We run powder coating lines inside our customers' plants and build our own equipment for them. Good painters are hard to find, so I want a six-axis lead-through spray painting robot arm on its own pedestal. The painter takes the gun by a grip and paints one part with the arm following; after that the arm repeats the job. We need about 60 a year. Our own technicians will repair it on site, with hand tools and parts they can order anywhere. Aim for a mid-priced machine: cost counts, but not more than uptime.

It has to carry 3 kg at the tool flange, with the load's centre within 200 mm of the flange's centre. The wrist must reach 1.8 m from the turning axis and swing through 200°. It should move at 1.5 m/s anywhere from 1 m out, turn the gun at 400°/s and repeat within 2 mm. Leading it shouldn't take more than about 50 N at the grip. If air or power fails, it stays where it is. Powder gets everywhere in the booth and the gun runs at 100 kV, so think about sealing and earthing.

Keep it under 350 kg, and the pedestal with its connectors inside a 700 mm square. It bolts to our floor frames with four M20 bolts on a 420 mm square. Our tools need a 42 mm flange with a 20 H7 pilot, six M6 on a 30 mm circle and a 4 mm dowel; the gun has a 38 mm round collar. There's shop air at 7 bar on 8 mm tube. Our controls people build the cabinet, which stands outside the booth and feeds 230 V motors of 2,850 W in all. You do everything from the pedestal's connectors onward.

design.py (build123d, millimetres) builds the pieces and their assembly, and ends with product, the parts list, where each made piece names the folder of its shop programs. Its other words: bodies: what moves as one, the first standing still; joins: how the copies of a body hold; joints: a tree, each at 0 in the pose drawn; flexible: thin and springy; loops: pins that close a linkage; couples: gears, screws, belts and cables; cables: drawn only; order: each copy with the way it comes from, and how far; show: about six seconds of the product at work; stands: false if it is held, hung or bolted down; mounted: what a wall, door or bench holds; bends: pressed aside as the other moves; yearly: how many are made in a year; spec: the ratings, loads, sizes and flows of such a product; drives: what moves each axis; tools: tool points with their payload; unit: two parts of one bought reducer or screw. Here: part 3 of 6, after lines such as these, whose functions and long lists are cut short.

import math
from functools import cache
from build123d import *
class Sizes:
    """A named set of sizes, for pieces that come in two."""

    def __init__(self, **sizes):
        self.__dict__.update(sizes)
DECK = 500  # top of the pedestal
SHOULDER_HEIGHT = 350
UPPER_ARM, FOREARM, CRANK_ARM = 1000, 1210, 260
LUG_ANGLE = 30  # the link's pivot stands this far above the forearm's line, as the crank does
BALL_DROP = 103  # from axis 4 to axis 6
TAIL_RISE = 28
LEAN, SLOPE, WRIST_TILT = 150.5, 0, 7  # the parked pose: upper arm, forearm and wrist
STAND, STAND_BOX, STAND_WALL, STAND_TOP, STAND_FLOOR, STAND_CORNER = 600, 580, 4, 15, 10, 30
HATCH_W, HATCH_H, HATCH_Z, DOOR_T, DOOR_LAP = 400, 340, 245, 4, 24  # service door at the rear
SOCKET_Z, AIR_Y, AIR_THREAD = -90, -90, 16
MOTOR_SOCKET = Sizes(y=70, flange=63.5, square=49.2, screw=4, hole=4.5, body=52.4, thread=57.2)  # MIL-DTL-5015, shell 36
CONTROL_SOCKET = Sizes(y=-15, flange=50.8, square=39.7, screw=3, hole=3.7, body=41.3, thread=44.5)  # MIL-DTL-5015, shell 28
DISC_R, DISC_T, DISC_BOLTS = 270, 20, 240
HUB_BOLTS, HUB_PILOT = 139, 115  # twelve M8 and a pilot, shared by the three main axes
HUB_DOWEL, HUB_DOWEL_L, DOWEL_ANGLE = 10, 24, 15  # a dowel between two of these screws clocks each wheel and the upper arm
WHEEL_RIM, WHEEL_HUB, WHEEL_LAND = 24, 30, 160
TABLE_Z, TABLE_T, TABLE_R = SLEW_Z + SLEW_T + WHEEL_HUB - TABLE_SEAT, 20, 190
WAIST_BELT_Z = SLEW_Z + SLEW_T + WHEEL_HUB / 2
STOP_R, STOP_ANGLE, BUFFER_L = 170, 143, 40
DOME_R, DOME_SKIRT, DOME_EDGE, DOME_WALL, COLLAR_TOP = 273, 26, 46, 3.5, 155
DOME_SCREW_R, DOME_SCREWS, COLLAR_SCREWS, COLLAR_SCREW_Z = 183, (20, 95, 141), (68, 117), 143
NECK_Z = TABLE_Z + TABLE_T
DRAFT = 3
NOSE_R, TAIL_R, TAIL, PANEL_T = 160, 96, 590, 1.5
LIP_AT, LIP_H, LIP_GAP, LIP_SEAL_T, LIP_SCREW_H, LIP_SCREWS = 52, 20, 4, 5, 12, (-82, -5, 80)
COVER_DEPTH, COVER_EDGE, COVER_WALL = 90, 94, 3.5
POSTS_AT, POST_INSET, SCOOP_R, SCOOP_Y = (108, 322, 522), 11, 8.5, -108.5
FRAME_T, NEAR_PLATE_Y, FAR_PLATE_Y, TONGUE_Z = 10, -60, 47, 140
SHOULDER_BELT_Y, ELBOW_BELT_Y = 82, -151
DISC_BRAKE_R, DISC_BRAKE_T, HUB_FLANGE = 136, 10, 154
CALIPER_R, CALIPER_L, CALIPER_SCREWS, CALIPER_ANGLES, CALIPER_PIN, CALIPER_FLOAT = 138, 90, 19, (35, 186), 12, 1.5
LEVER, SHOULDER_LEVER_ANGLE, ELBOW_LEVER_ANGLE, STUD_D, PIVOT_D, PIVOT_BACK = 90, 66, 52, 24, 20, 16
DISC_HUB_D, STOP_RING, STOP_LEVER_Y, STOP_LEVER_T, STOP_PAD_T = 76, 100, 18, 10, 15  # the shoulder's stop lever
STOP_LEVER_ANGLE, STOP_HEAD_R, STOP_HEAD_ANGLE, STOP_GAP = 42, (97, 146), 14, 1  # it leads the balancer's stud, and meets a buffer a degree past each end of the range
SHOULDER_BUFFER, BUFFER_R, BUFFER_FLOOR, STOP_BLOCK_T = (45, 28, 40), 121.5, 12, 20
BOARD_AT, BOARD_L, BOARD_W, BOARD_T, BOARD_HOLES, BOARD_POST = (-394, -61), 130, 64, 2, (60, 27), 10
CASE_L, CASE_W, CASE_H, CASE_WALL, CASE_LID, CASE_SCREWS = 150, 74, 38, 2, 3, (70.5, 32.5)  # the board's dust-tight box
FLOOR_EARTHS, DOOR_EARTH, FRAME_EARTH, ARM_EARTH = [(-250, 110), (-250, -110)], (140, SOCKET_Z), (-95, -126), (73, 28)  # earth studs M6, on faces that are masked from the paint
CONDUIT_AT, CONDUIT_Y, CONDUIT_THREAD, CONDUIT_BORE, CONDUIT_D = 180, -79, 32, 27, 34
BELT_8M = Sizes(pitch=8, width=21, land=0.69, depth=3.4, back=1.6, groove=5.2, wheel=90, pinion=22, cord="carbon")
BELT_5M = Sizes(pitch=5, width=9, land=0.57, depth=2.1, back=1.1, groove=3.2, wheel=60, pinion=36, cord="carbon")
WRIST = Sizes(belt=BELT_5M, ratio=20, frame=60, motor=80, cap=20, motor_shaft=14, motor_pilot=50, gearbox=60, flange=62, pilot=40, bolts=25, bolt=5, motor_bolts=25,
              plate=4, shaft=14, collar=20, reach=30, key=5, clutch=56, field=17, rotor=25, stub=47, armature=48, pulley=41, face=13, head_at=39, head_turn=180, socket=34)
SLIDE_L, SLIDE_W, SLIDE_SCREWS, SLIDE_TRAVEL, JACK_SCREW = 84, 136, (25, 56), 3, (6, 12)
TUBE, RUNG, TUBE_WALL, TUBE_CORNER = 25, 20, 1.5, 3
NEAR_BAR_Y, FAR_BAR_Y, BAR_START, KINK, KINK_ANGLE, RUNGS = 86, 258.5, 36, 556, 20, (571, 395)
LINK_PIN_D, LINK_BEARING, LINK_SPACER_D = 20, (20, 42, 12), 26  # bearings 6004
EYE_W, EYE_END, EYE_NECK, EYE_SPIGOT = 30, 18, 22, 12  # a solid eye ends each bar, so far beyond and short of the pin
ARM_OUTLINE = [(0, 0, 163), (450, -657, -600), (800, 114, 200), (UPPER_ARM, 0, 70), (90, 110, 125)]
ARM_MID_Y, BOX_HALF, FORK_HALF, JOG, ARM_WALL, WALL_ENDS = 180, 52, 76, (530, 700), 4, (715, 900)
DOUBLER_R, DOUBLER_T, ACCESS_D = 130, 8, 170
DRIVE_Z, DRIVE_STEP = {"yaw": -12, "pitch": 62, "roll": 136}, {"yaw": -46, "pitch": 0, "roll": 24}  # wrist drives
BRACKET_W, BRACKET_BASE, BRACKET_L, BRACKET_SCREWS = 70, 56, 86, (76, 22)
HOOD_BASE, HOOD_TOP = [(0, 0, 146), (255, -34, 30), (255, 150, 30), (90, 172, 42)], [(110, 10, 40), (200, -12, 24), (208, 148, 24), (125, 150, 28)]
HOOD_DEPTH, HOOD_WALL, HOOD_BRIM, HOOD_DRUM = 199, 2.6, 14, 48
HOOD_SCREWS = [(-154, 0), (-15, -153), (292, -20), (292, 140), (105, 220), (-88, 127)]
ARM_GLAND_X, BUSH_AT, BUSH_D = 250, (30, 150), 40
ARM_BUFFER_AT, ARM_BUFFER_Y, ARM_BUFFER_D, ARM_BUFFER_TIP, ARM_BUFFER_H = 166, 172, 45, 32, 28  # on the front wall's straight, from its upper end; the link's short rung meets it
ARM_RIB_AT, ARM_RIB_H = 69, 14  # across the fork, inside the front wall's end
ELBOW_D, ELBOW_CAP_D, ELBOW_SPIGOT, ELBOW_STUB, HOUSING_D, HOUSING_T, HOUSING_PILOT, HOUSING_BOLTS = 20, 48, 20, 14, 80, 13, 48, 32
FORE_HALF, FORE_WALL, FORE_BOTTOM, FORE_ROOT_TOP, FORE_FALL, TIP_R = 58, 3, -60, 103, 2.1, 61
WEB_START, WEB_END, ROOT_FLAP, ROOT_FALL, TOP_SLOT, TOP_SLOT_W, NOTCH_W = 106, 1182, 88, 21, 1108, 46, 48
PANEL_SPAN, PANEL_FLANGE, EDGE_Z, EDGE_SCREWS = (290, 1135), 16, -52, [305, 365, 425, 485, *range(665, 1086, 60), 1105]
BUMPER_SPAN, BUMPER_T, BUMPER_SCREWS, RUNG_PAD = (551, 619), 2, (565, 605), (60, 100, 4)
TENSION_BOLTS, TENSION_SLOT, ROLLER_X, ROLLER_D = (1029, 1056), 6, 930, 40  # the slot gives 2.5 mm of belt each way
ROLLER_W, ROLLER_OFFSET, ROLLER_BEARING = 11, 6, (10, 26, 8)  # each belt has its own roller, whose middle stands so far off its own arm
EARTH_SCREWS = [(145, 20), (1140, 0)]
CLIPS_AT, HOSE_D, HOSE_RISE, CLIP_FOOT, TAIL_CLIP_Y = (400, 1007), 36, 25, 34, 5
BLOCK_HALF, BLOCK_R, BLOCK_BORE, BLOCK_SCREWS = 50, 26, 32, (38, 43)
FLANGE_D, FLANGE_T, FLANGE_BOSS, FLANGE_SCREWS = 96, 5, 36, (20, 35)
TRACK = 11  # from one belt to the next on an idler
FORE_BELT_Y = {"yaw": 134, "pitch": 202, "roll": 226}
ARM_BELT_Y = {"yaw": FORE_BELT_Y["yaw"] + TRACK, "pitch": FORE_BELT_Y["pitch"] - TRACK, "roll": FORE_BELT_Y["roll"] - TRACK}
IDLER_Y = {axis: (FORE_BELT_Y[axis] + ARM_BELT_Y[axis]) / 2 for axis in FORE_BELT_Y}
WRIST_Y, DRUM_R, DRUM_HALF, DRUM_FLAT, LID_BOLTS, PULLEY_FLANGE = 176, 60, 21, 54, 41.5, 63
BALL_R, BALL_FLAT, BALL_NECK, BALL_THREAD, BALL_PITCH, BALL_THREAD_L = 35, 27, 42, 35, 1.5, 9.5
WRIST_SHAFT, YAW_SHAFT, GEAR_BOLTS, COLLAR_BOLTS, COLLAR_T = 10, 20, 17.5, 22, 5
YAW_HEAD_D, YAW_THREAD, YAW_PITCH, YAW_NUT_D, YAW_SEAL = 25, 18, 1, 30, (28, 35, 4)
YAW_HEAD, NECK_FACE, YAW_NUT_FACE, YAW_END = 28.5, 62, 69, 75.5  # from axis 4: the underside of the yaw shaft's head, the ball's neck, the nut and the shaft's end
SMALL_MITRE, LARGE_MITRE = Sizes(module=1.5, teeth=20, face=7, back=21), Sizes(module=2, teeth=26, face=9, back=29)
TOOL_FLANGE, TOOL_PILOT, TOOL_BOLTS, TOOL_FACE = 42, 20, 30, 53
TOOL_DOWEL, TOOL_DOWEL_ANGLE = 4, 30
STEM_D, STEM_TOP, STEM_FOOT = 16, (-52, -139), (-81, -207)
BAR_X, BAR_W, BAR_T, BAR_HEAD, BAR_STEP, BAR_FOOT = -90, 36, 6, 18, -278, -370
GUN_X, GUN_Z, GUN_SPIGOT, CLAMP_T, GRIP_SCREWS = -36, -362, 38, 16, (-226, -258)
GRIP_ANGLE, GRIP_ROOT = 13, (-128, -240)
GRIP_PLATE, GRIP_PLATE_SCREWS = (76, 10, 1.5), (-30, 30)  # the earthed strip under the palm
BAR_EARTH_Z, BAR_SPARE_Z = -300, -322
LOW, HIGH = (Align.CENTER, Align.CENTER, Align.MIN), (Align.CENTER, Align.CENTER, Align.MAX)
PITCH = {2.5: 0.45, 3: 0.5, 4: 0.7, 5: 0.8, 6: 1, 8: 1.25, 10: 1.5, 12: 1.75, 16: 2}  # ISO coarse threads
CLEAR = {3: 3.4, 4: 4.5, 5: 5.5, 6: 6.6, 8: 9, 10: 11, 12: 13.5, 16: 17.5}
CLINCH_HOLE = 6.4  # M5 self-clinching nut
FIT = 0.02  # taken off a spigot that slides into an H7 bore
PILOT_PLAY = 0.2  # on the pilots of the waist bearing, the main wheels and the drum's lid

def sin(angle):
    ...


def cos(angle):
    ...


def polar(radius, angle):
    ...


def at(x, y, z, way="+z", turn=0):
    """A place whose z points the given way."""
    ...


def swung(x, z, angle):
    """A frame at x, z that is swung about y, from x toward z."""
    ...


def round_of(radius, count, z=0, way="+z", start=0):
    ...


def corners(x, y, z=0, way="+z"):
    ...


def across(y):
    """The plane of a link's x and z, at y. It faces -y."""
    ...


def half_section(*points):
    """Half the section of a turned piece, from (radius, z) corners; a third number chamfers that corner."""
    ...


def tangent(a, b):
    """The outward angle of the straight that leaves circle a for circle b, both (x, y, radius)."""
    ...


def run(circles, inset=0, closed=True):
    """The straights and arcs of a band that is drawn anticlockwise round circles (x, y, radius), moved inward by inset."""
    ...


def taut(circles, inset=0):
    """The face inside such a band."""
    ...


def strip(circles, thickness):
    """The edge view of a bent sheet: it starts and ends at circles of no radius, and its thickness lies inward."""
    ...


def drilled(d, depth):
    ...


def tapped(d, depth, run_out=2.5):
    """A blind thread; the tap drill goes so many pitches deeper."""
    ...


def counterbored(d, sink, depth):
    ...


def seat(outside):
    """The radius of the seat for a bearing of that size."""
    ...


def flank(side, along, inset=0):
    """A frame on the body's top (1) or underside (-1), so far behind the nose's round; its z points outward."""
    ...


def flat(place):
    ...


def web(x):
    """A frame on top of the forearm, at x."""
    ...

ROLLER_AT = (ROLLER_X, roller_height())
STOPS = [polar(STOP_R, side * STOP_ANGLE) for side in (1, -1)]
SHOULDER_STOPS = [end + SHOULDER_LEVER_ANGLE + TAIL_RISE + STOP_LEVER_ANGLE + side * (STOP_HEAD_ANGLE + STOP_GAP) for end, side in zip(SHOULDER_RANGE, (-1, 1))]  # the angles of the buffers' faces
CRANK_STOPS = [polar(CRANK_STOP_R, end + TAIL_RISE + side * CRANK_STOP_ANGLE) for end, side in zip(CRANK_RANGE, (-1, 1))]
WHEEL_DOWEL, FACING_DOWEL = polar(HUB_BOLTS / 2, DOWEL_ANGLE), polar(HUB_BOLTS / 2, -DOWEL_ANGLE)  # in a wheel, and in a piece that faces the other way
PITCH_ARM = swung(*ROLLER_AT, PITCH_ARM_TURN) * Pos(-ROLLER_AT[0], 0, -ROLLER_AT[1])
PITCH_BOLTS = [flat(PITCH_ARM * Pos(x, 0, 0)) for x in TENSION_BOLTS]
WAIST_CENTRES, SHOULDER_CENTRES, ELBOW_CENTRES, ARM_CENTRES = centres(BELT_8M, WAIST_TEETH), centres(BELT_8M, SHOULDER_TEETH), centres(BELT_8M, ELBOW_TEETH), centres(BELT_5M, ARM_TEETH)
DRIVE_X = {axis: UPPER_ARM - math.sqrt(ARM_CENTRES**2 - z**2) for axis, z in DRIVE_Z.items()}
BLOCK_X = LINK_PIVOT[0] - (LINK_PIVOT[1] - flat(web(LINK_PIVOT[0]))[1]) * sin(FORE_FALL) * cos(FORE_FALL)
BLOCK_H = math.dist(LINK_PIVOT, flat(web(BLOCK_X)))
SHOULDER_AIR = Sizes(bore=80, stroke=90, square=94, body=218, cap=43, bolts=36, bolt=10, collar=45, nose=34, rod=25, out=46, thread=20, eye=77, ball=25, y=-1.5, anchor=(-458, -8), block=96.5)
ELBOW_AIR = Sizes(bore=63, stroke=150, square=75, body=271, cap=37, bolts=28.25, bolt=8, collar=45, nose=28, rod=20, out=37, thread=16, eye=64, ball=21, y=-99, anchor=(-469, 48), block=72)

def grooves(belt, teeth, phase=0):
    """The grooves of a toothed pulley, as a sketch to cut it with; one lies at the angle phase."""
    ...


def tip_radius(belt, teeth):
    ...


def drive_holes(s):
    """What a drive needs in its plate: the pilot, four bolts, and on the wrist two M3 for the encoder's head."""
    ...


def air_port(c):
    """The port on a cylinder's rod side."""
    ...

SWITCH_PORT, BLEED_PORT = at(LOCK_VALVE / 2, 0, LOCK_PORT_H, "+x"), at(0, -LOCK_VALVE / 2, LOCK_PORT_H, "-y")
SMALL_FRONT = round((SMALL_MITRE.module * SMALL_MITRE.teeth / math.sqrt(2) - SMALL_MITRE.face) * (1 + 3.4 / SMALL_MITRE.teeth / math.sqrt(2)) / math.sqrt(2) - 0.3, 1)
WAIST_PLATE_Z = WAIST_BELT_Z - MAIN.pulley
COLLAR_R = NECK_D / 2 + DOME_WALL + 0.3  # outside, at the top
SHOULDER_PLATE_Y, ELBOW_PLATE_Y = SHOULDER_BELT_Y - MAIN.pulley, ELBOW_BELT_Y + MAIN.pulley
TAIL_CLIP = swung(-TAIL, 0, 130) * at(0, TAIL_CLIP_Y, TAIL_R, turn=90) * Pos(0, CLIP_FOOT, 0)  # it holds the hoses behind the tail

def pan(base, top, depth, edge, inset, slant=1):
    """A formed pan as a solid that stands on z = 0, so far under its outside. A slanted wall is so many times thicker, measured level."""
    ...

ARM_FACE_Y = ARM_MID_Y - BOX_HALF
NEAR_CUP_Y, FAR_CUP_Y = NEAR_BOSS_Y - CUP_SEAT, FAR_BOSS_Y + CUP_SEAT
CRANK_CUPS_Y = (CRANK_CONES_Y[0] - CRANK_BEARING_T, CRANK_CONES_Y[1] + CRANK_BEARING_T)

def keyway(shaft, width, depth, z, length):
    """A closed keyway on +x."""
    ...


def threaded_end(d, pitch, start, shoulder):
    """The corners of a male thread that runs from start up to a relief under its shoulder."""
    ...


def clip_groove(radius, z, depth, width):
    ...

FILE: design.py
@cache
def make_link_eye():  # welded into a bar's upper end; both eyes are reamed in line for the pin, which lies along z
    inside = TUBE - 2 * TUBE_WALL - 0.3
    with BuildPart() as eye:
        with BuildSketch():
            with Locations((EYE_END, 0)):
                Rectangle(EYE_NECK + EYE_END, EYE_W, align=(Align.MAX, Align.CENTER))
            fillet(vertices().group_by(Axis.X)[-1], 5)
            Circle(LINK_PIN_D / 2, mode=Mode.SUBTRACT)
        extrude(amount=TUBE / 2, both=True)
        with BuildSketch(Plane.YZ.offset(-EYE_NECK)):
            RectangleRounded(inside, inside, TUBE_CORNER)
        extrude(amount=-EYE_SPIGOT)
    return eye.part


def make_link_pin():  # z is the robot's y
    near, far = NEAR_BAR_Y - TUBE / 2 + 0.2, FAR_BAR_Y + TUBE / 2 - 0.2
    with BuildPart() as pin:
        revolve(half_section((0, near), (LINK_PIN_D / 2, near, 0.5), (LINK_PIN_D / 2, far, 0.5), (0, far)), Axis.Z)
        with Locations(at(0, 0, near, "-z"), at(0, 0, far)):
            tapped(6, 13)
    return pin.part


def make_link_block():  # on top of the forearm, with two bearings 6004
    with BuildPart() as block:
        with BuildSketch(Plane.XZ) as outline:
            Rectangle(2 * BLOCK_SCREWS[0] + 14, 8, align=(Align.CENTER, Align.MIN))
            Rectangle(2 * BLOCK_R, BLOCK_H, align=(Align.CENTER, Align.MIN))
            with Locations((0, BLOCK_H)):
                Circle(BLOCK_R)
                Circle(BLOCK_BORE / 2, mode=Mode.SUBTRACT)
            fillet([corner for corner in outline.vertices().filter_by_position(Axis.Y, 7, 9) if abs(corner.X) < BLOCK_R + 1], 6.5)
        extrude(amount=BLOCK_HALF, both=True)
        with Locations(at(0, BLOCK_HALF, BLOCK_H, "+y"), at(0, -BLOCK_HALF, BLOCK_H, "-y")):
            drilled(2 * seat(LINK_BEARING[1]), LINK_BEARING[2])
        with Locations(corners(*BLOCK_SCREWS, 8)):
            drilled(CLEAR[5], 8)
    return block.part


# Upper arm


def jog_line(inset):
    """The path of the far side plate's outside, seen along z; it steps out to the fork."""
    lean = math.degrees(math.atan2(FORK_HALF - BOX_HALF, JOG[1] - JOG[0]))
    back = lambda radius: radius * sin(lean / 2) / cos(lean / 2)
    return [(UPPER_ARM + 100, FORK_HALF - inset, 0), (JOG[1] + back(10), FORK_HALF - 10, 10 - inset), (JOG[0] - back(6), BOX_HALF + 6, -6 - inset), (-200, BOX_HALF - inset, 0)]


def arm_side(side):
    """The near (-1) or far (1) plate with no hole but the elbow's."""
    with BuildPart() as plate:
        with BuildSketch(Plane((0, ARM_MID_Y, 0), (1, 0, 0), (0, 0, side))):
            add(strip(jog_line(0), ARM_WALL))
        extrude(amount=300, both=True)
        with BuildSketch(across(ARM_MID_Y)):
            add(taut(ARM_OUTLINE))
            with Locations((UPPER_ARM, 0)):
                Circle(ELBOW_SPIGOT / 2, mode=Mode.SUBTRACT)
        extrude(amount=100, both=True, mode=Mode.INTERSECT)
    return plate.part


def hub_holes(side):
    """The pilot, screws and dowel of the arm's hub, seen from the near (1) or the far (-1) side."""
    with BuildSketch() as holes:
        Circle(HUB_PILOT / 2 + 0.1)
        with PolarLocations(HUB_BOLTS / 2, 12, side * SHOULDER_LEVER_ANGLE):
            Circle(CLEAR[8] / 2)
        with Locations(polar(HUB_BOLTS / 2, side * (SHOULDER_LEVER_ANGLE + DOWEL_ANGLE))):
            Circle(HUB_DOWEL / 2)
    return holes.sketch


def make_arm_near_plate():
    with BuildPart() as plate:
        add(arm_side(-1))
        with BuildSketch(across(ARM_FACE_Y)):
            add(hub_holes(1))
        extrude(amount=ARM_WALL, dir=(0, 1, 0), mode=Mode.SUBTRACT)
    return plate.part


BRACKET_HOLES = [(DRIVE_X[axis] + i * BRACKET_SCREWS[0], DRIVE_Z[axis] + j * BRACKET_SCREWS[1]) for axis in DRIVE_Z for i in (1, -1) for j in (1, -1)]


def make_arm_far_plate():
    with BuildPart() as plate:
        add(arm_side(1))
        with BuildSketch(across(ARM_MID_Y + BOX_HALF)):
            Circle(ACCESS_D / 2)
            with Locations([(DRIVE_X[axis], z) for axis, z in DRIVE_Z.items()]):
                RectangleRounded(2 * BRACKET_BASE + 10, BRACKET_W + 6, 3)
            with Locations(BRACKET_HOLES):
                Circle(CLINCH_HOLE / 2)
            with Locations(HOOD_SCREWS):
                Circle(2)
            with Locations(BUSH_AT):  # the wrist drives' cables
                Circle(BUSH_D / 2)
        extrude(amount=ARM_WALL, mode=Mode.SUBTRACT)
    return plate.part


def arm_wall(side):
    """The front (-1) or the rear (1) wall between the side plates; they meet under the shoulder."""
    inside = run(jog_line(ARM_WALL), closed=False)
    with BuildPart() as wall:
        with BuildSketch(across(ARM_MID_Y)):
            add(taut(ARM_OUTLINE))
            add(taut(ARM_OUTLINE, ARM_WALL), mode=Mode.SUBTRACT)
            end = WALL_ENDS[side > 0]
            lean = 90 + (tangent(*ARM_OUTLINE[3:5]) - 180 if side > 0 else tangent(*ARM_OUTLINE[1:3]))
            with Locations(Pos(end, side * 85) * Rot(0, 0, lean)):
                Rectangle(400, 300, align=(Align.MIN, Align.CENTER), mode=Mode.SUBTRACT)
            Rectangle(3000, 300, align=(Align.CENTER, Align.MAX if side > 0 else Align.MIN), mode=Mode.SUBTRACT)
        extrude(amount=FORK_HALF, both=True)
        with BuildSketch(Plane.XY.shift_origin((0, ARM_MID_Y))):
            with BuildLine():
                add(inside)
                mirror(about=Plane.XZ)
                Line((-200, BOX_HALF - ARM_WALL), (-200, ARM_WALL - BOX_HALF))
                Line((UPPER_ARM + 100, FORK_HALF - ARM_WALL), (UPPER_ARM + 100, ARM_WALL - FORK_HALF))
            make_face()
        extrude(amount=300, both=True, mode=Mode.INTERSECT)
    return wall.part


BACK_ANGLE = tangent(*ARM_OUTLINE[3:5])
ARM_GLAND = swung(UPPER_ARM, 0, BACK_ANGLE - 90) * Pos(ARM_GLAND_X - UPPER_ARM, ARM_MID_Y, ARM_OUTLINE[3][2])
ARM_FRONT = swung(*ARM_OUTLINE[2][:2], tangent(*ARM_OUTLINE[1:3]) - 90) * Pos(0, 0, ARM_OUTLINE[2][2])
ARM_BUFFER = ARM_FRONT * Pos(ARM_BUFFER_AT, ARM_BUFFER_Y, 0)


def make_arm_front_wall():
    with BuildPart() as wall:
        add(arm_wall(-1))
        with Locations(ARM_BUFFER):
            drilled(CLEAR[8], ARM_WALL)
    return wall.part


def make_arm_rib():  # it stiffens the fork; its edge on z = 0 lies on the front wall
    with BuildPart() as rib:
        Box(ARM_WALL, 2 * (FORK_HALF - ARM_WALL), ARM_RIB_H, align=HIGH)
    return rib.part


def make_arm_rear_wall():
    with BuildPart() as wall:
        add(arm_wall(1))
        with Locations(ARM_GLAND):
            drilled(CONDUIT_THREAD + 0.5, ARM_WALL)
    return wall.part


def make_arm_doubler():
    with BuildPart() as doubler:
        with BuildSketch():
            Circle(DOUBLER_R)
            add(hub_holes(-1), mode=Mode.SUBTRACT)
            with Locations((ARM_EARTH[0], -ARM_EARTH[1])):
                Circle(3, mode=Mode.SUBTRACT)
        extrude(amount=DOUBLER_T)
    return doubler.part


def make_drive_bracket(axis):  # a top hat that puts a wrist drive in its belt's plane; z = 0 is the drive's face
    t, step, base, bend = WRIST.plate, DRIVE_STEP[axis], BRACKET_BASE, 4
    if step > 0:  # the ears lie in front of the drive's face
        half = [(BRACKET_L, step, 0), (base + bend, step - t - bend, t + bend), (base - t - bend, bend, -bend)]
    else:
        half = [(BRACKET_L, step, 0), (base + bend, step + bend, -bend), (base - t - bend, -t - bend, t + bend)]
    with BuildPart() as bracket:
        with BuildSketch(Plane.XZ):
            if step:
                add(strip(half + [(-x, z, r) for x, z, r in half[::-1]], t))
            else:
                Rectangle(2 * BRACKET_L, t, align=(Align.CENTER, Align.MAX))
        extrude(amount=BRACKET_W / 2, both=True)
        extrude(drive_holes(WRIST), amount=-t, mode=Mode.SUBTRACT)
        with BuildSketch(Plane.XY.offset(step)):
            with Locations(corners(*BRACKET_SCREWS)):
                SlotCenterToCenter(2 * SLIDE_TRAVEL, CLEAR[5])
        extrude(amount=-t, mode=Mode.SUBTRACT)
    return bracket.part


@cache
def hood_body(inset):
    def turned(circles):  # the first corner leans most, so its wall is set further in
        (x, z, r), *others = circles
        return tuple((x, -z, r) for x, z, r in [(x + 0.4 * inset, z, r - 0.18 * inset), *others][::-1])

    radius = HOOD_BASE[0][2] + 2 - inset
    with BuildPart() as body:
        Cone(radius, radius - (HOOD_DRUM - inset) * sin(DRAFT) / cos(DRAFT), HOOD_DRUM - inset, align=LOW)  # round the shoulder
        fillet(body.edges().sort_by(Axis.Z)[-1], 16 - inset)
        add(pan(turned(HOOD_BASE), turned(HOOD_TOP), HOOD_DEPTH, 14, inset, 1.05))
    return body.part


def make_motor_hood():  # over the wrist drives; its y is the arm's -z
    with BuildPart() as hood:
        add(hood_body(0))
        extrude(taut([(x, -z, r) for x, z, r in HOOD_BASE[::-1]], -HOOD_BRIM), amount=HOOD_WALL)
        add(hood_body(HOOD_WALL), mode=Mode.SUBTRACT)
        with Locations([(x, -z, HOOD_WALL) for x, z in HOOD_SCREWS]):
            drilled(CLEAR[4], HOOD_WALL)
    return hood.part


# Elbow

FORE_Y = (ARM_MID_Y - FORE_HALF, ARM_MID_Y + FORE_HALF)
ELBOW_HALF = FORE_HALF + 12  # to the outer faces of its bearings


def make_elbow_shaft():
    end = ELBOW_HALF - 0.2
    with BuildPart() as shaft:
        revolve(half_section((0, -end), (ELBOW_D / 2, -end, 0.5), (ELBOW_D / 2, end, 0.5), (0, end)), Axis.Z)
        with Locations(at(0, 0, end), at(0, 0, -end, "-z")):
            drilled(ELBOW_STUB, 10)
            tapped(8, 26)
    return shaft.part


@cache
def make_elbow_cap():  # z = 0 lies on the fork; its spigot stops short, so it clamps the fork's plate, a shim and the bearing's ring
    spigot, stub, step = ELBOW_SPIGOT / 2 - FIT / 2, ELBOW_STUB / 2 - FIT / 2, ELBOW_HALF - FORK_HALF + 0.5
    with BuildPart() as cap:
        revolve(half_section((CLEAR[8] / 2, step - 9), (stub, step - 9, 0.5), (stub, step), (spigot, step, 0.5), (spigot, 0), (ELBOW_CAP_D / 2, 0), (ELBOW_CAP_D / 2, 5, 1), (8.96, 5), (CLEAR[8] / 2, 5 - 8.96 + CLEAR[8] / 2)), Axis.Z)
    return cap.part


@cache
def make_elbow_housing():  # z = 0 lies on the forearm's side; it holds a bearing 6004
    with BuildPart() as housing:
        revolve(half_section((17, -FORE_WALL), (HOUSING_PILOT / 2 - 0.1, -FORE_WALL, 0.5), (HOUSING_PILOT / 2 - 0.1, 0), (HOUSING_D / 2, 0), (HOUSING_D / 2, HOUSING_T - 1, 1), (seat(42), HOUSING_T - 1, 0.5), (seat(42), 0), (17, 0)), Axis.Z)
        with Locations(round_of(HOUSING_BOLTS, 4, HOUSING_T - 1, start=45)):
            counterbored(5, 5, HOUSING_T)
    return housing.part


def toothed(start, end, phase=0):
    """The grooves of a wrist wheel between two heights."""
    return extrude(Pos(0, 0, start) * grooves(BELT_5M, BELT_5M.wheel, phase), amount=end - start, mode=Mode.SUBTRACT)


WRIST_TIP = tip_radius(BELT_5M, BELT_5M.wheel)


@cache
def make_idler():  # two tracks with a flange between them, on a double-row bearing
    side, tip = TRACK + 0.5, WRIST_TIP
    with BuildPart() as idler:
        revolve(half_section((17, -side), (tip, -side), (tip, -0.6), (tip + 3, -0.6), (tip + 3, 0.6), (tip, 0.6), (tip, side), (seat(42), side, 0.5), (seat(42), -8), (17, -8)), Axis.Z)
        toothed(0.6, side)
        toothed(-side, -0.6)
        with Locations(round_of(32, 6, side)):
            drilled(14, 2 * side)
    return idler.part


# Forearm

WEB_BEND = 2 * FORE_WALL  # outside radius

@cache
def forearm_channel():  # open underneath
    top, root = web(WEB_START), flat(web(WEB_START))
    with BuildPart() as channel:
        with BuildSketch(Plane(top * Pos(0, ARM_MID_Y, 0) * Rot(0, 90, 0) * Rot(0, 0, 90))):  # the web with its two bends
            add(strip([(FORE_HALF, -WEB_BEND - 1, 0), (FORE_HALF - WEB_BEND, -WEB_BEND, WEB_BEND), (WEB_BEND - FORE_HALF, -WEB_BEND, WEB_BEND), (-FORE_HALF, -WEB_BEND - 1, 0)], FORE_WALL))
        extrude(amount=math.dist(root, flat(web(WEB_END))))
        shoulders = [flat(web(x) * Pos(0, 0, -WEB_BEND - 1)) for x in (WEB_END, WEB_START)]
        heel = (0, 0, -FORE_BOTTOM)
        for y in (FORE_Y[0], FORE_Y[1] - FORE_WALL):
            with BuildSketch(across(y)):
                add(taut([heel, (FOREARM, 0, TIP_R)]))
                Polygon(*shoulders, (12, 62), (0, 0), (WEB_END, 0), align=None)
                Polygon(*(flat(web(x) * Pos(0, 0, z)) for x, z in ((TOP_SLOT, -WEB_BEND - 1), (WEB_END + FORE_WALL, -WEB_BEND - 1), (WEB_END + FORE_WALL, 9), (TOP_SLOT, 9))), align=None, mode=Mode.SUBTRACT)  # bend relief
                Circle(HOUSING_PILOT / 2, mode=Mode.SUBTRACT)
                Rectangle(100, 28, align=(Align.MAX, Align.CENTER), mode=Mode.SUBTRACT)  # the elbow shaft slides in here
                with Locations((FOREARM + 50, 0)):  # and the wrist here
                    SlotCenterToCenter(100, NOTCH_W, mode=Mode.SUBTRACT)
                with Locations([place.position for place in round_of(HOUSING_BOLTS, 4, start=45)], [(FOREARM + place.position.X, place.position.Y) for place in corners(*FLANGE_SCREWS)]):
                    Circle(CLINCH_HOLE / 2, mode=Mode.SUBTRACT)
                with Locations([(x, EDGE_Z) for x in (*EDGE_SCREWS, *BUMPER_SCREWS)]):
                    Circle(1.6, mode=Mode.SUBTRACT)
                with Locations(EARTH_SCREWS):
                    Circle(CLEAR[4] / 2, mode=Mode.SUBTRACT)
                with Locations([(x, 0) for x in TENSION_BOLTS] + (PITCH_BOLTS if y > ARM_MID_Y else [])):
                    Circle(CLEAR[6] / 2, mode=Mode.SUBTRACT)
            extrude(amount=FORE_WALL, dir=(0, 1, 0))
        with BuildSketch(across(ARM_MID_Y)):  # the flap over the root
            flap = top * Pos(-8, 0, -WEB_BEND)
            add(strip([(*root, 0), (*flat(flap), WEB_BEND), (*flat(flap * swung(0, 0, ROOT_FALL + FORE_FALL) * Pos(-ROOT_FLAP, 0, WEB_BEND)), 0)], FORE_WALL))
        extrude(amount=FORE_HALF - WEB_BEND - 1, both=True)
        with BuildSketch(Plane(web(TOP_SLOT) * Pos(50 + TOP_SLOT_W / 2, WRIST_Y, 0))):  # the wrist's neck swings into this slot
            SlotCenterToCenter(100, TOP_SLOT_W)
        extrude(amount=-FORE_WALL, mode=Mode.SUBTRACT)
        with Locations(WEB_NUTS):
            drilled(CLINCH_HOLE, FORE_WALL)
    return channel.part


def make_forearm_half(side):  # -1 is the near half and 1 the far one; the channel is too deep to bend in one piece, so they are butt welded along the top
    with BuildPart() as half:
        add(forearm_channel())
        split(bisect_by=Plane((0, ARM_MID_Y, 0), z_dir=(0, side, 0)))
    return half.part


FORE_RIDGE = [place.position for place in (web(WEB_END), web(WEB_START), web(WEB_START) * swung(0, 0, ROOT_FALL + FORE_FALL) * Pos(-ROOT_FLAP - WEB_BEND, 0, 0))]  # from the tip to the end of the flap
WEB_NUTS = [*(web(BLOCK_X) * Pos(0, ARM_MID_Y, 0) * place for place in corners(*BLOCK_SCREWS)), *(web(x) * Pos(0, ARM_MID_Y - CLIP_FOOT, 0) for x in CLIPS_AT)]


def channel(half, bottom, top, thickness, span, holes, d):
    """A shallow channel under the forearm, with holes in its flanges."""
    bend = 2 * thickness
    with BuildPart() as piece:
        with BuildSketch(Plane.YZ.offset(span[0])):
            with Locations((ARM_MID_Y, 0)):
                add(strip([(-half, top, 0), (bend - half, bottom + bend, bend), (half - bend, bottom + bend, bend), (half, top, 0)], thickness))
        extrude(amount=span[1] - span[0])
        with Locations([at(x, ARM_MID_Y + half, EDGE_Z, "+y") for x in holes]):
            drilled(d, 2 * half)
    return piece.part


def make_forearm_panel():
    return channel(FORE_HALF - FORE_WALL, FORE_BOTTOM, FORE_BOTTOM + PANEL_FLANGE, PANEL_T, PANEL_SPAN, [*EDGE_SCREWS, *BUMPER_SCREWS], 2.3)


def make_rung_pad():  # the link's long rung comes to rest on it when the arm is parked
    with BuildPart() as pad:
        Box(*RUNG_PAD, align=HIGH)
    return pad.part


BUMPER_Z = FORE_BOTTOM - 2 * BUMPER_T - 0.2


def make_rung_guard():  # it carries that pad
    return channel(FORE_HALF + BUMPER_T, BUMPER_Z, EDGE_Z + 5, BUMPER_T, BUMPER_SPAN, BUMPER_SCREWS, 3.2)


@cache
def make_tension_arm():  # it swings about the first bolt and is clamped by both
    pivot, clamp = TENSION_BOLTS
    with BuildPart() as arm:
        with BuildSketch():
            add(taut([(*ROLLER_AT, 10), (clamp, 0, 13), (pivot, 0, 14)]))
            with Locations((pivot, 0)):
                Circle(CLEAR[6] / 2, mode=Mode.SUBTRACT)
            with Locations((clamp, 0)):
                SlotCenterToCenter(TENSION_SLOT, CLEAR[6], rotation=90, mode=Mode.SUBTRACT)
            with Locations(ROLLER_AT):
                Circle(4.1, mode=Mode.SUBTRACT)
        extrude(amount=FORE_WALL)
    return arm.part


PITCH_SPACER_L = FORE_Y[1] - 2 * FORE_WALL - FORE_BELT_Y["pitch"] - ROLLER_OFFSET


@cache
def make_roller_axle():  # plug welded into its arm; z = 0 is the roller's middle
    r, side, foot = ROLLER_BEARING[0] / 2, ROLLER_BEARING[2] / 2, 1 - ROLLER_OFFSET - FORE_WALL
    with BuildPart() as axle:
        revolve(half_section((0, foot), (4, foot, 0.3), (4, -ROLLER_OFFSET), (7, -ROLLER_OFFSET), (7, -side), (r, -side), *clip_groove(r, side, 0.2, 1.1), (r, side + 2.6, 0.3), (0, side + 2.6)), Axis.Z)
    return axle.part


@cache
def make_tension_roller():
    side, bore, floor = ROLLER_W / 2, seat(ROLLER_BEARING[1]), -ROLLER_BEARING[2] / 2
    with BuildPart() as roller:
        revolve(half_section((11, -side), (ROLLER_D / 2, -side, 0.5), (ROLLER_D / 2, side, 0.5), (bore, side, 0.3), (bore, floor), (11, floor)), Axis.Z)
    return roller.part


@cache
def make_wrist_flange():  # z = 0 lies on the forearm's side; it holds a bearing 6000
    with BuildPart() as flange:
        revolve(half_section((seat(26), -FORE_WALL, 0.5), (NOTCH_W / 2 - 0.1, -FORE_WALL, 0.5), (NOTCH_W / 2 - 0.1, 0), (FLANGE_D / 2, 0), (FLANGE_D / 2, FLANGE_T, 0.8), (FLANGE_BOSS / 2, FLANGE_T), (FLANGE_BOSS / 2, 13, 1),
                             (10, 13, 1), (10, 5), (seat(26), 5)), Axis.Z)
        with Locations(corners(*FLANGE_SCREWS, FLANGE_T)):
            drilled(CLEAR[5], FLANGE_T)
    return flange.part


# Wrist. The pieces about axis 4 have z along the robot's y, from the drum's middle.

CROSS_ENDS = (FORE_Y[0] - 5 - WRIST_Y, FORE_Y[1] + 5 - WRIST_Y)  # outer faces of the cross shaft's bearings
PULLEY_Z = {axis: y - WRIST_Y for axis, y in FORE_BELT_Y.items()}
LID_BEARING_Z, YAW_BEARINGS_R = 32, 40


def make_drum():  # the yaw axis leaves it along +y
    with BuildPart() as drum:
        revolve(half_section((seat(58), -36, 0.5), (38, -36, 1), (38, -DRUM_HALF), (DRUM_R, -DRUM_HALF, 1.5), (DRUM_R, DRUM_HALF, 1), (37, DRUM_HALF, 0.5), (37, -18), (33, -18), (33, -28), (28, -28), (28, -29), (seat(58), -29)), Axis.Z)
        with Locations((0, DRUM_FLAT + 10, 0)):
            Box(2 * DRUM_R, 20, 4 * DRUM_HALF, mode=Mode.SUBTRACT)
        with Locations(at(0, DRUM_FLAT, 0, "+y")):
            drilled(32, DRUM_FLAT - YAW_BEARINGS_R)
            drilled(29, DRUM_FLAT - 20)
        with Locations([at(x, DRUM_FLAT, 0, "+y") for x in (COLLAR_BOLTS, -COLLAR_BOLTS)]):
            tapped(4, 9)
        with Locations(round_of(LID_BOLTS, 6, DRUM_HALF)):
            tapped(4, 9)
    return drum.part


def make_pitch_pulley():  # also the drum's lid
    top, tip = PULLEY_Z["pitch"] + 5, WRIST_TIP
    with BuildPart() as pulley:
        revolve(half_section((33, DRUM_HALF - 3), (37 - PILOT_PLAY / 2, DRUM_HALF - 3, 0.5), (37 - PILOT_PLAY / 2, DRUM_HALF), (tip, DRUM_HALF), (tip, top), (PULLEY_FLANGE, top), (PULLEY_FLANGE, top + 2), (20, top + 2), (20, LID_BEARING_Z + 6, 0.5),
                             (seat(22), LID_BEARING_Z + 6, 0.3), (seat(22), LID_BEARING_Z), (8.5, LID_BEARING_Z), (8.5, top - 1.5), (33, top - 1.5)), Axis.Z)
        toothed(DRUM_HALF, top)
        with Locations(round_of(LID_BOLTS, 6, top + 2)):
            drilled(CLEAR[4], 20)
    return pulley.part


def make_yaw_pulley():  # screwed to the side mitre gear
    low, high, tip = PULLEY_Z["yaw"] - 5, PULLEY_Z["yaw"] + 5, WRIST_TIP
    with BuildPart() as pulley:
        revolve(half_section((10, low - 1.4), (PULLEY_FLANGE, low - 1.4), (PULLEY_FLANGE, low), (tip, low), (tip, high), (24.5, high), (24.5, high + 1), (13, high + 1, 0.3), (13, high - 1.5), (10, high - 1.5)), Axis.Z)
        toothed(low, high)
        with Locations(round_of(GEAR_BOLTS, 4, low - 1.4, "-z")):
            counterbored(4, 4.4, 20)
    return pulley.part


def make_roll_pulley():  # keyed to the cross shaft
    low, high, tip, start, end = PULLEY_Z["roll"] - 5, PULLEY_Z["roll"] + 5, WRIST_TIP, LID_BEARING_Z + 7, CROSS_ENDS[1] - 9
    with BuildPart() as pulley:
        revolve(half_section((WRIST_SHAFT / 2, start, 0.3), (11, start, 0.5), (11, low), (tip, low), (tip, high), (PULLEY_FLANGE, high), (PULLEY_FLANGE, high + 1.4), (11, high + 1.4), (11, end, 0.3), (WRIST_SHAFT / 2, end, 0.3)), Axis.Z)
        toothed(low, high)
        Box(WRIST_SHAFT + 2 * 1.4, 3, 2 * end, mode=Mode.SUBTRACT)  # two keyways
        with Locations(round_of(28, 6, high + 1.4)):
            drilled(18, 20)
    return pulley.part


MITRE_KEY_L, MITRE_KEY_Z, ROLL_KEY_Z = SMALL_MITRE.back - SMALL_FRONT, (SMALL_MITRE.back + SMALL_FRONT) / 2, 48.5
OPPOSITE = [Rot(0, 0, 0), Rot(0, 0, 180)]


def mitre_keyways(z):
    """Two opposite keyways, for square-ended keys as long as a small mitre gear."""
    for side in OPPOSITE:
        add(side * keyway(WRIST_SHAFT, 3, 1.8, z, MITRE_KEY_L + 3), mode=Mode.SUBTRACT)


def make_cross_shaft():
    near, far, r = CROSS_ENDS[0] + 0.2, CROSS_ENDS[1] - 0.2, WRIST_SHAFT / 2
    with BuildPart() as shaft:
        revolve(half_section((0, near), (r, near, 0.5), (r, -SMALL_FRONT), (6.5, -SMALL_FRONT), (6.5, LID_BEARING_Z), (r, LID_BEARING_Z), (r, far, 0.5), (0, far)), Axis.Z)
        mitre_keyways(-MITRE_KEY_Z)
        for side in OPPOSITE:
            add(side * keyway(WRIST_SHAFT, 3, 1.8, ROLL_KEY_Z, 16), mode=Mode.SUBTRACT)
        with Locations(at(0, 0, near, "-z"), at(0, 0, far)):
            tapped(5, 8.2)
    return shaft.part


def make_yaw_collar():  # it holds the yaw bearings in the drum, and their seal
    with BuildPart() as collar:
        with BuildSketch():
            RectangleRounded(2 * COLLAR_BOLTS + 10, 2 * DRUM_HALF - 1, 8)
            Circle(YAW_SEAL[0] / 2 + 0.5, mode=Mode.SUBTRACT)
            with Locations((COLLAR_BOLTS, 0), (-COLLAR_BOLTS, 0)):
                Circle(CLEAR[4] / 2, mode=Mode.SUBTRACT)
        extrude(amount=COLLAR_T)
        with Locations((0, 0, COLLAR_T)):
            drilled(2 * seat(YAW_SEAL[1]), YAW_SEAL[2])
    return collar.part


YAW_KEY, BALL_KEY = (33.8, 10), (61.5, 12)  # their middles from axis 4, and their lengths


def make_yaw_shaft():  # hollow; its nut clamps gear, bearings and ball against its head, which holds the inner shaft's upper bearing; z is the distance from axis 4
    r, shoulder = YAW_SHAFT / 2, YAW_NUT_FACE - 0.5
    thread = [(radius, -z, *chamfer) for radius, z, *chamfer in threaded_end(YAW_THREAD, YAW_PITCH, -YAW_END, -shoulder)[::-1]]
    with BuildPart() as shaft:
        revolve(half_section((seat(19), 22, 0.3), (YAW_HEAD_D / 2, 22, 0.3), (YAW_HEAD_D / 2, YAW_HEAD, 0.3), (r, YAW_HEAD), (r, shoulder, 0.5), *thread, (5.5, YAW_END), (5.5, 27.5), (7.5, 27.5), (7.5, 27), (seat(19), 27)), Axis.Z)
        for side in OPPOSITE:
            for key in (YAW_KEY, BALL_KEY):
                add(side * keyway(YAW_SHAFT, 4, 2.5, *key), mode=Mode.SUBTRACT)
    return shaft.part


YAW_NUT_END, YAW_NUT_SEAT = BALL_DROP - 22, BALL_DROP - 27


def make_yaw_nut():  # M18 x 1; it is piloted in the ball, and holds the inner shaft's lower bearing; z is the distance from axis 4
    r = YAW_NUT_D / 2 - FIT
    with BuildPart() as nut:
        revolve(half_section((YAW_THREAD / 2, YAW_NUT_FACE), (r, YAW_NUT_FACE, 0.5), (r, YAW_NUT_END, 0.3), (seat(19), YAW_NUT_END, 0.3), (seat(19), YAW_NUT_SEAT), (YAW_THREAD / 2, YAW_NUT_SEAT)), Axis.Z)
        with Locations(round_of(12.25, 4, YAW_NUT_END)):  # for a pin spanner
            drilled(3, 4)
    return nut.part


def make_inner_shaft():  # it takes the roll through the yaw shaft; z is the distance from axis 4
    r, start, end = WRIST_SHAFT / 2, SMALL_FRONT - 2.3, BALL_DROP - SMALL_FRONT + 2.3
    with BuildPart() as shaft:
        revolve(half_section((0, start), (r, start, 0.3), *clip_groove(r, SMALL_FRONT - 1.1, 0.2, 1.1), *clip_groove(r, BALL_DROP - SMALL_FRONT, 0.2, 1.1), (r, end, 0.3), (0, end)), Axis.Z)
        for z in (MITRE_KEY_Z, BALL_DROP - MITRE_KEY_Z):
            mitre_keyways(z)
    return shaft.part


BALL_BORE = BALL_THREAD - BALL_PITCH


def make_wrist_ball():  # its neck points to +z and the tool's nose to -x
    top, floor, waist = BALL_DROP - NECK_FACE, BALL_DROP - YAW_NUT_FACE, math.sqrt(BALL_R**2 - (BALL_NECK / 2) ** 2)
    end, track, bore = BALL_DROP - DRUM_FLAT - 1, YAW_SEAL[0] / 2, YAW_SHAFT / 2  # the seal runs on the neck's end
    with BuildPart() as ball:
        with BuildSketch(Plane.XZ):
            with BuildLine():
                rim = (math.sqrt(BALL_R**2 - BALL_FLAT**2), -BALL_FLAT)
                ThreePointArc(rim, (BALL_R, 0), (BALL_NECK / 2, waist))
                Polyline((BALL_NECK / 2, waist), (BALL_NECK / 2, top), (track, top), (track, end - 0.7), (track - 0.7, end), (bore + 0.5, end), (bore, end - 0.5), (bore, floor), (YAW_NUT_D / 2, floor),
                         (YAW_NUT_D / 2, 22.5), (YAW_NUT_D / 2 + 0.5, 22), (BALL_BORE / 2, 22), (BALL_BORE / 2, BALL_THREAD_L - BALL_FLAT),
                         (BALL_THREAD / 2, BALL_THREAD_L - BALL_FLAT), (BALL_THREAD / 2, -BALL_FLAT), rim)
            make_face()
        revolve(axis=Axis.Z)
        with Locations(at(-BALL_FLAT - 10, 0, 0, "-x")):
            Box(60, 60, 20, mode=Mode.SUBTRACT)
        with Locations(at(-BALL_FLAT, 0, 0, "-x")):
            drilled(BALL_THREAD, BALL_THREAD_L)
            drilled(BALL_BORE, BALL_FLAT)
        Box(YAW_SHAFT + 2 * 1.8, 4, end, rotation=(0, 0, 90), align=LOW, mode=Mode.SUBTRACT)  # two keyways
    return ball.part


def make_ball_cap():  # M35 x 1.5
    with BuildPart() as cap:
        revolve(half_section((0, -BALL_THREAD_L), *threaded_end(BALL_THREAD, BALL_PITCH, -BALL_THREAD_L, 0), (21.5, 0), (21.5, 3, 1), (0, 3)), Axis.Z)
        with Locations((12, 0, 3), (-12, 0, 3)):  # for a pin spanner
            drilled(3.5, 4)
    return cap.part


TOOL_BEARING, TOOL_BEARINGS, TOOL_SPACER_D = (15, 28, 7), (SMALL_MITRE.back, 36), 19
TOOL_THREAD, TOOL_SHAFT_END, TOOL_STEP, TOOL_WASHER = 8, 1.5, SMALL_FRONT - 0.6, 2  # the nut that preloads them
TOOL_SPACER_L = TOOL_BEARINGS[1] - TOOL_BEARINGS[0] - TOOL_BEARING[2]


def make_wrist_nose():  # M35 x 1.5; it holds two bearings 71902, back to back; z is the distance from the yaw axis
    start, inner, outer, bore = BALL_FLAT - BALL_THREAD_L, TOOL_BEARINGS[0], TOOL_BEARINGS[1] + TOOL_BEARING[2], seat(TOOL_BEARING[1])
    with BuildPart() as nose:
        revolve(half_section((bore, start, 0.5), *threaded_end(BALL_THREAD, BALL_PITCH, start, BALL_FLAT), (21.5, BALL_FLAT), (21.5, BALL_FLAT + 6, 1), (18, BALL_FLAT + 6), (18, outer, 0.5), (bore, outer, 0.3), (bore, TOOL_BEARINGS[1]),
                             (bore - 1.5, TOOL_BEARINGS[1]), (bore - 1.5, inner + TOOL_BEARING[2]), (bore, inner + TOOL_BEARING[2])), Axis.Z)
        with Locations((0, 21, BALL_FLAT + 6), (0, -21, BALL_FLAT + 6)):  # flats for a 32 spanner
            Box(40, 10, 20, align=LOW, mode=Mode.SUBTRACT)
    return nose.part


def make_tool_shaft():  # with the tool flange: 42 across, 20 H7 pilot, six M6 and a 4 H7 dowel on a 30 circle
    r, collar = WRIST_SHAFT / 2, TOOL_BEARINGS[1] + TOOL_BEARING[2]
    thread = threaded_end(TOOL_THREAD, PITCH[TOOL_THREAD], TOOL_SHAFT_END, TOOL_STEP)
    with BuildPart() as shaft:
        revolve(half_section((0, TOOL_SHAFT_END), *thread, (r, TOOL_STEP, 0.3), (r, SMALL_MITRE.back + 0.2), (7.5, SMALL_MITRE.back + 0.2, 0.3), (7.5, collar), (TOOL_SPACER_D / 2, collar), (TOOL_SPACER_D / 2, collar + 2),
                             (TOOL_FLANGE / 2, collar + 2, 0.5), (TOOL_FLANGE / 2, TOOL_FACE, 0.5), (TOOL_PILOT / 2, TOOL_FACE, 0.3), (TOOL_PILOT / 2, TOOL_FACE - 4), (0, TOOL_FACE - 4)), Axis.Z)
        mitre_keyways(MITRE_KEY_Z)
        with Locations(round_of(TOOL_BOLTS / 2, 6, TOOL_FACE)):
            drilled(6, 8)
        with Locations((*polar(TOOL_BOLTS / 2, TOOL_DOWEL_ANGLE), TOOL_FACE)):
            drilled(TOOL_DOWEL, 8)
    return shaft.part


# Gun holder and grip, in the wrist's frame


def make_tool_bracket():
    back, top, foot = -TOOL_FACE - 10, 29 - BALL_DROP, STEM_TOP[1]
    with BuildPart() as bracket:
        with BuildSketch(Plane.XZ):
            Polygon((back, top), (back, foot), (-40, foot), (-40, foot + 11), (-TOOL_FACE, foot + 11), (-TOOL_FACE, top - 5), (-29, top - 5), (-29, top), align=None)
            fillet(vertices().group_by(Axis.X)[0], 4)
        extrude(amount=TOOL_FLANGE / 2, both=True)
        with Locations(at(-TOOL_FACE, 0, -BALL_DROP, "+x")):
            Cylinder(TOOL_PILOT / 2 - FIT, 3, align=LOW)
        with Locations([at(back, 0, -BALL_DROP, "-x") * place for place in round_of(TOOL_BOLTS / 2, 6)]):
            drilled(CLEAR[6], 10)
        with Locations(at(back, 0, -BALL_DROP, "-x") * Pos(*polar(TOOL_BOLTS / 2, TOOL_DOWEL_ANGLE))):
            drilled(TOOL_DOWEL, 10)
    return bracket.part


STEM_L = math.dist(STEM_TOP, STEM_FOOT)
STEM_LEAN = math.degrees(math.atan2(STEM_TOP[0] - STEM_FOOT[0], STEM_TOP[1] - STEM_FOOT[1]))


def make_gun_stem():  # both ends are cut level
    with BuildPart() as stem:
        with Locations((0, 0, STEM_L / 2)):
            Cylinder(STEM_D / 2, STEM_L + STEM_D)
        split(bisect_by=Plane((0, 0, 0), z_dir=(-sin(STEM_LEAN), 0, cos(STEM_LEAN))))
        split(bisect_by=Plane((0, 0, STEM_L), z_dir=(sin(STEM_LEAN), 0, -cos(STEM_LEAN))))
    return stem.part


CLAMP_SCREWS = [(y, GUN_Z + CLAMP_T / 2) for y in (10, -10)]


def make_gun_bar():
    with BuildPart() as bar:
        with BuildSketch(Plane.XZ):
            Polygon((BAR_X, STEM_FOOT[1]), (BAR_X, BAR_FOOT), (BAR_X + BAR_T, BAR_FOOT), (BAR_X + BAR_T, BAR_STEP), (BAR_X + BAR_HEAD, BAR_STEP), (BAR_X + BAR_HEAD, STEM_FOOT[1]), align=None)
        extrude(amount=BAR_W / 2, both=True)
        with Locations([at(BAR_X + BAR_HEAD, 0, z, "+x") for z in GRIP_SCREWS]):
            counterbored(5, 6, BAR_HEAD)
        with Locations([at(BAR_X + BAR_T, y, z, "+x") for y, z in (*CLAMP_SCREWS, (0, BAR_EARTH_Z), (0, BAR_SPARE_Z))]):  # with the earth stud, and a spare hole for other guns
            drilled(CLEAR[5], BAR_T)
    return bar.part


CLAMP_EAR = GUN_SPIGOT / 2 + 9


def make_gun_clamp():  # about the gun's axis, slit on +y
    foot = BAR_X + BAR_T - GUN_X
    with BuildPart() as clamp:
        with BuildSketch():
            Circle(GUN_SPIGOT / 2 + 5)
            Rectangle(-foot, BAR_W - 4, align=(Align.MAX, Align.CENTER))
            Rectangle(22, CLAMP_EAR + 6, align=(Align.CENTER, Align.MIN))
            fillet(vertices(), 3)
            Circle(GUN_SPIGOT / 2, mode=Mode.SUBTRACT)
            Rectangle(4, 40, align=(Align.CENTER, Align.MIN), mode=Mode.SUBTRACT)
        extrude(amount=CLAMP_T)
        with Locations(at(11, CLAMP_EAR, CLAMP_T / 2, "+x")):
            drilled(CLEAR[5], 11)
            drilled(5, 22)
        with Locations([at(foot, y, CLAMP_T / 2, "-x") for y, _ in CLAMP_SCREWS]):
            tapped(5, 11)
    return clamp.part


GRIP_FRAME = swung(*GRIP_ROOT, 180 - GRIP_ANGLE)  # x runs down the handle, z toward the fingers
GRIP_ROWS = [(-12, -28, 32, 17), (-5, -27, 30, 17), (10, -25, 26, 16), (30, -25, 22, 16), (48, -26, 26, 16), (66, -29, 13, 16), (84, -29, 14, 16), (102, -27, 18, 16), (120, -22, 13, 15), (134, -13, 7, 12)]  # x, back, front, half width
GRIP_BUTTONS, BUTTON_SIZES = [GRIP_FRAME * at(43, 0, 23), at(BAR_X - 24, 0, -203)], (16, 12)  # the enabling switch under the fingers, and the gun's button under the thumb
GRIP_SIDE = GRIP_FRAME * at(62, 15, -6, "+y")


def make_teach_grip():
    with BuildPart() as grip:
        for x, back, front, half in GRIP_ROWS:
            with BuildSketch(Plane(GRIP_FRAME * at(x, 0, (back + front) / 2, "+x"))):
                RectangleRounded(front - back, 2 * half, min(half, (front - back) / 2) - 2)
        loft()
        with BuildSketch(Plane.XZ) as head:
            Polygon((BAR_X, -203), (BAR_X - 38, -203), (BAR_X - 54, -266), (BAR_X - 30, -278), (BAR_X, -278), align=None)
            fillet(head.vertices().group_by(Axis.X)[1:-1][0] + head.vertices().group_by(Axis.X)[0], 10)
        extrude(amount=20, both=True)
        with Locations(GRIP_FRAME * at(140, 0, -4, "+x")):  # the lead's way
            drilled(12, 165)
        for place, d in zip(GRIP_BUTTONS, BUTTON_SIZES):
            with Locations(place):
                drilled(d + 0.3, 34)
                with Locations((0, 0, 10)):
                    drilled(d + 6, 10)
        with BuildSketch(Plane(GRIP_SIDE)):  # the earthed strip's bed
            SlotOverall(GRIP_PLATE[0] + 0.6, GRIP_PLATE[1] + 0.6)
        extrude(amount=3, mode=Mode.SUBTRACT)
        with Locations([GRIP_SIDE * Pos(x, 0) for x in GRIP_PLATE_SCREWS]):
            drilled(2.2, 7)
        with Locations(GRIP_SIDE * Pos(GRIP_PLATE_SCREWS[1] - 6, 0)):  # ways for its earth wire, and for the holder's
            drilled(3.5, 13)
        with Locations(at(BAR_X - 14, 0, BAR_STEP, "-z")):
            drilled(3.5, 36)
        with Locations([at(BAR_X, 0, z, "+x") for z in GRIP_SCREWS]):
            drilled(6, 10)
    return grip.part


def make_grip_plate():  # it earths the hand that leads the gun
    with BuildPart() as plate:
        with BuildSketch():
            SlotOverall(*GRIP_PLATE[:2])
            with Locations([(x, 0) for x in GRIP_PLATE_SCREWS]):
                Circle(1.6, mode=Mode.SUBTRACT)
        extrude(amount=GRIP_PLATE[2])
    return plate.part


# Where the links and their drives stand

FOOT = Pos(0, 0, DECK)
DOOR = at(-STAND_BOX / 2, 0, HATCH_Z, "-x", -90)
SHOULDER = FOOT * Pos(0, 0, SHOULDER_HEIGHT)
BODY = SHOULDER * swung(0, 0, -TAIL_RISE)
UPPER = SHOULDER * swung(0, 0, LEAN)
CRANK = SHOULDER * swung(0, 0, SLOPE + LUG_ANGLE)
LINK = CRANK * swung(CRANK_ARM, 0, LEAN - SLOPE - LUG_ANGLE)
FORE = UPPER * swung(UPPER_ARM, 0, SLOPE - LEAN)
HAND = FORE * swung(FOREARM, 0, WRIST_TILT) * Pos(0, WRIST_Y, 0)
BALL = HAND * Pos(0, 0, -BALL_DROP)
GUN = HAND * Pos(GUN_X, 0, GUN_Z)
SHAFT, CRANK_WHEEL = UPPER * swung(0, 0, SHOULDER_LEVER_ANGLE), CRANK * swung(0, 0, ELBOW_LEVER_ANGLE)  # x points to the balancer's stud
BLOCK = FORE * web(BLOCK_X) * Pos(0, ARM_MID_Y, 0)
AXIS_4, AXIS_5, AXIS_6 = HAND * at(0, 0, 0, "+y"), HAND * at(0, 0, 0, "-z", 90), BALL * at(0, 0, 0, "-x")
MITRE_TURN = 180 / SMALL_MITRE.teeth  # half a tooth
INNER = HAND * at(0, 0, 0, "-z", MITRE_TURN)


def near(frame, y, x=0, z=0):
    """A place on a link whose z points to the side cover's side."""
    return frame * at(x, y, z, "-y")


def far(frame, y, x=0, z=0):
    return frame * at(x, y, z, "+y")


def both(half, x=0, z=0):
    """Two places that face outward on the forearm, so far from its middle."""
    return [near(FORE, ARM_MID_Y - half, x, z), far(FORE, ARM_MID_Y + half, x, z)]


def along(frame, *heights):
    return [frame * Pos(0, 0, z) for z in heights]


AXES = list(DRIVE_Z)
MAIN_DRIVES = [FOOT * at(-WAIST_CENTRES, 0, WAIST_PLATE_Z), far(BODY, SHOULDER_PLATE_Y, -SHOULDER_CENTRES), near(BODY, ELBOW_PLATE_Y, -ELBOW_CENTRES) * Rot(0, 0, 180)]
WRIST_DRIVES = [near(UPPER, ARM_BELT_Y[axis] + WRIST.pulley, DRIVE_X[axis], DRIVE_Z[axis]) for axis in AXES]
MAIN_WHEELS = [FOOT * at(0, 0, WAIST_BELT_Z), near(SHAFT, SHOULDER_BELT_Y), near(CRANK_WHEEL, ELBOW_BELT_Y)]
IDLERS = [far(FORE * swung(0, 0, WRIST_TILT), IDLER_Y[axis]) for axis in AXES]
SLIDES = [*MAIN_DRIVES[:2], MAIN_DRIVES[2] * Rot(0, 0, 180)]  # x points to the wheel
HUB_DOWELS = [wheel * Pos(*WHEEL_DOWEL, z - HUB_DOWEL_L / 2) for wheel, z in (
    (MAIN_WHEELS[0], WHEEL_HUB / 2), (MAIN_WHEELS[1], -WHEEL_HUB / 2), (MAIN_WHEELS[1], SHOULDER_BELT_Y - ARM_FACE_Y), (MAIN_WHEELS[2], -(WHEEL_HUB + DISC_BRAKE_T) / 2))]
WAIST_PEGS = [FOOT * place for place in (at(STOP_R, 0, TABLE_Z, "-z"), *(at(*stop, DISC_T) for stop in STOPS))]
ARM_PEGS = [near(BODY, NEAR_PLATE_Y, *stop) for stop in CRANK_STOPS]
STOP_LEVER = far(SHAFT * swung(0, 0, STOP_LEVER_ANGLE), STOP_LEVER_Y)
STOP_SEATS = [BODY * swung(0, 0, angle) * at(BUFFER_R, (STOP_LEVER_Y + FAR_PLATE_Y) / 2, 0, way) * Pos(0, 0, -SHOULDER_BUFFER[2]) for angle, way in zip(SHOULDER_STOPS, ("+z", "-z"))]
SOCKETS = [DOOR * Pos(s.y, SOCKET_Z, DOOR_T) for s in (MOTOR_SOCKET, CONTROL_SOCKET)]

# The belts' teeth lie in the wheels' grooves, and the pinions are turned to suit
SHOULDER_PHASE, ELBOW_PHASE = ((angle + TAIL_RISE) % (360 / BELT_8M.wheel) for angle in (LEAN + SHOULDER_LEVER_ANGLE, SLOPE + LUG_ANGLE + ELBOW_LEVER_ANGLE))
FORE_PHASE = WRIST_TILT % (360 / BELT_5M.wheel)
ARM_RUN = {axis: math.degrees(math.atan2(DRIVE_Z[axis], DRIVE_X[axis] - UPPER_ARM)) for axis in AXES}
ARM_PHASE = {axis: (SLOPE + WRIST_TILT - LEAN - ARM_RUN[axis]) % (360 / BELT_5M.wheel) for axis in AXES}
MAIN_PINIONS = [drive * Rot(0, 0, phase * BELT_8M.wheel / BELT_8M.pinion) for drive, phase in zip(MAIN_DRIVES, (0, -SHOULDER_PHASE, ELBOW_PHASE))]
WRIST_PINIONS = [drive * Rot(0, 0, ARM_RUN[axis] + ARM_PHASE[axis] * BELT_5M.wheel / BELT_5M.pinion) for drive, axis in zip(WRIST_DRIVES, AXES)]


SMALL_MITRES = [near(HAND, 0), INNER, BALL * Rot(0, 0, -MITRE_TURN), AXIS_6]


def balancer(c, lever):
    """The places of a cylinder's barrel, rod and eye, between its anchor and the stud on a lever."""
    stud = flat(BODY.inverse() * lever * Pos(LEVER, 0, 0))
    barrel = BODY * swung(*c.anchor, math.degrees(math.atan2(stud[1] - c.anchor[1], stud[0] - c.anchor[0]))) * at(PIVOT_BACK, c.y, 0, "+x")
    reach = math.dist(stud, c.anchor) - PIVOT_BACK
    out = reach - c.eye - c.thread / 2 - c.out - c.body
    return Sizes(barrel=barrel, pivot=barrel * Pos(0, 0, -PIVOT_BACK), rod=barrel * Pos(0, 0, out), eye=barrel * Pos(0, 0, reach), out=out)


ARM_AIR, CRANK_AIR = balancer(SHOULDER_AIR, SHAFT), balancer(ELBOW_AIR, CRANK_WHEEL)
LOCK_VALVES = [ARM_AIR.barrel * air_port(SHOULDER_AIR), CRANK_AIR.barrel * air_port(ELBOW_AIR)]
BLEED_HOLE = flat(BODY.inverse() * LOCK_VALVES[0] * BLEED_PORT)
CALIPERS = [far(BODY * swung(0, 0, CALIPER_ANGLES[0]), NEAR_PLATE_Y + FRAME_T), far(BODY * swung(0, 0, CALIPER_ANGLES[1]), NEAR_PLATE_Y - CALIPER_L)]
CUPS = [near(SHAFT, NEAR_CUP_Y), far(SHAFT, FAR_CUP_Y)]
CRANK_CUPS = [far(SHAFT, CRANK_CUPS_Y[0]), near(SHAFT, CRANK_CUPS_Y[1])]
GLANDS = [BODY * flank(-1, CONDUIT_AT) * Pos(0, CONDUIT_Y, 0), UPPER * ARM_GLAND]
LIP = BODY * flank(1, LIP_AT)
CASE = near(BODY, NEAR_PLATE_Y, *BOARD_AT)
BOARD = CASE * Pos(0, 0, CASE_WALL + BOARD_POST)
POST_L = NEAR_PLATE_Y - SCOOP_Y - COVER_WALL
LINK_END = far(LINK, 0, UPPER_ARM)
ELBOW = far(UPPER, ARM_MID_Y, UPPER_ARM)
ROLLERS = [face(FORE, FORE_BELT_Y[axis], *ROLLER_AT) for axis, face in zip(AXES, (far, near, near))]  # z points away from the arm

TENSION_ARMS = [near(FORE, FORE_Y[0] + 2 * FORE_WALL), near(FORE * PITCH_ARM, FORE_Y[1] - FORE_WALL - PITCH_SPACER_L), near(FORE, FORE_Y[1] - FORE_WALL)]
CLIPS = [*(FORE * web(x) * Pos(0, ARM_MID_Y, 0) for x in CLIPS_AT), BODY * TAIL_CLIP]
DOME_SEATS = [FOOT * Pos(*polar(DOME_SCREW_R, side * angle), NECK_Z + DOME_WALL) for side in (-1, 1) for angle in DOME_SCREWS]
COLLAR_SEATS = [FOOT * Rot(0, 0, side * angle) * at(COLLAR_R + 0.9, 0, COLLAR_SCREW_Z, "+x") for side in (-1, 1) for angle in COLLAR_SCREWS]
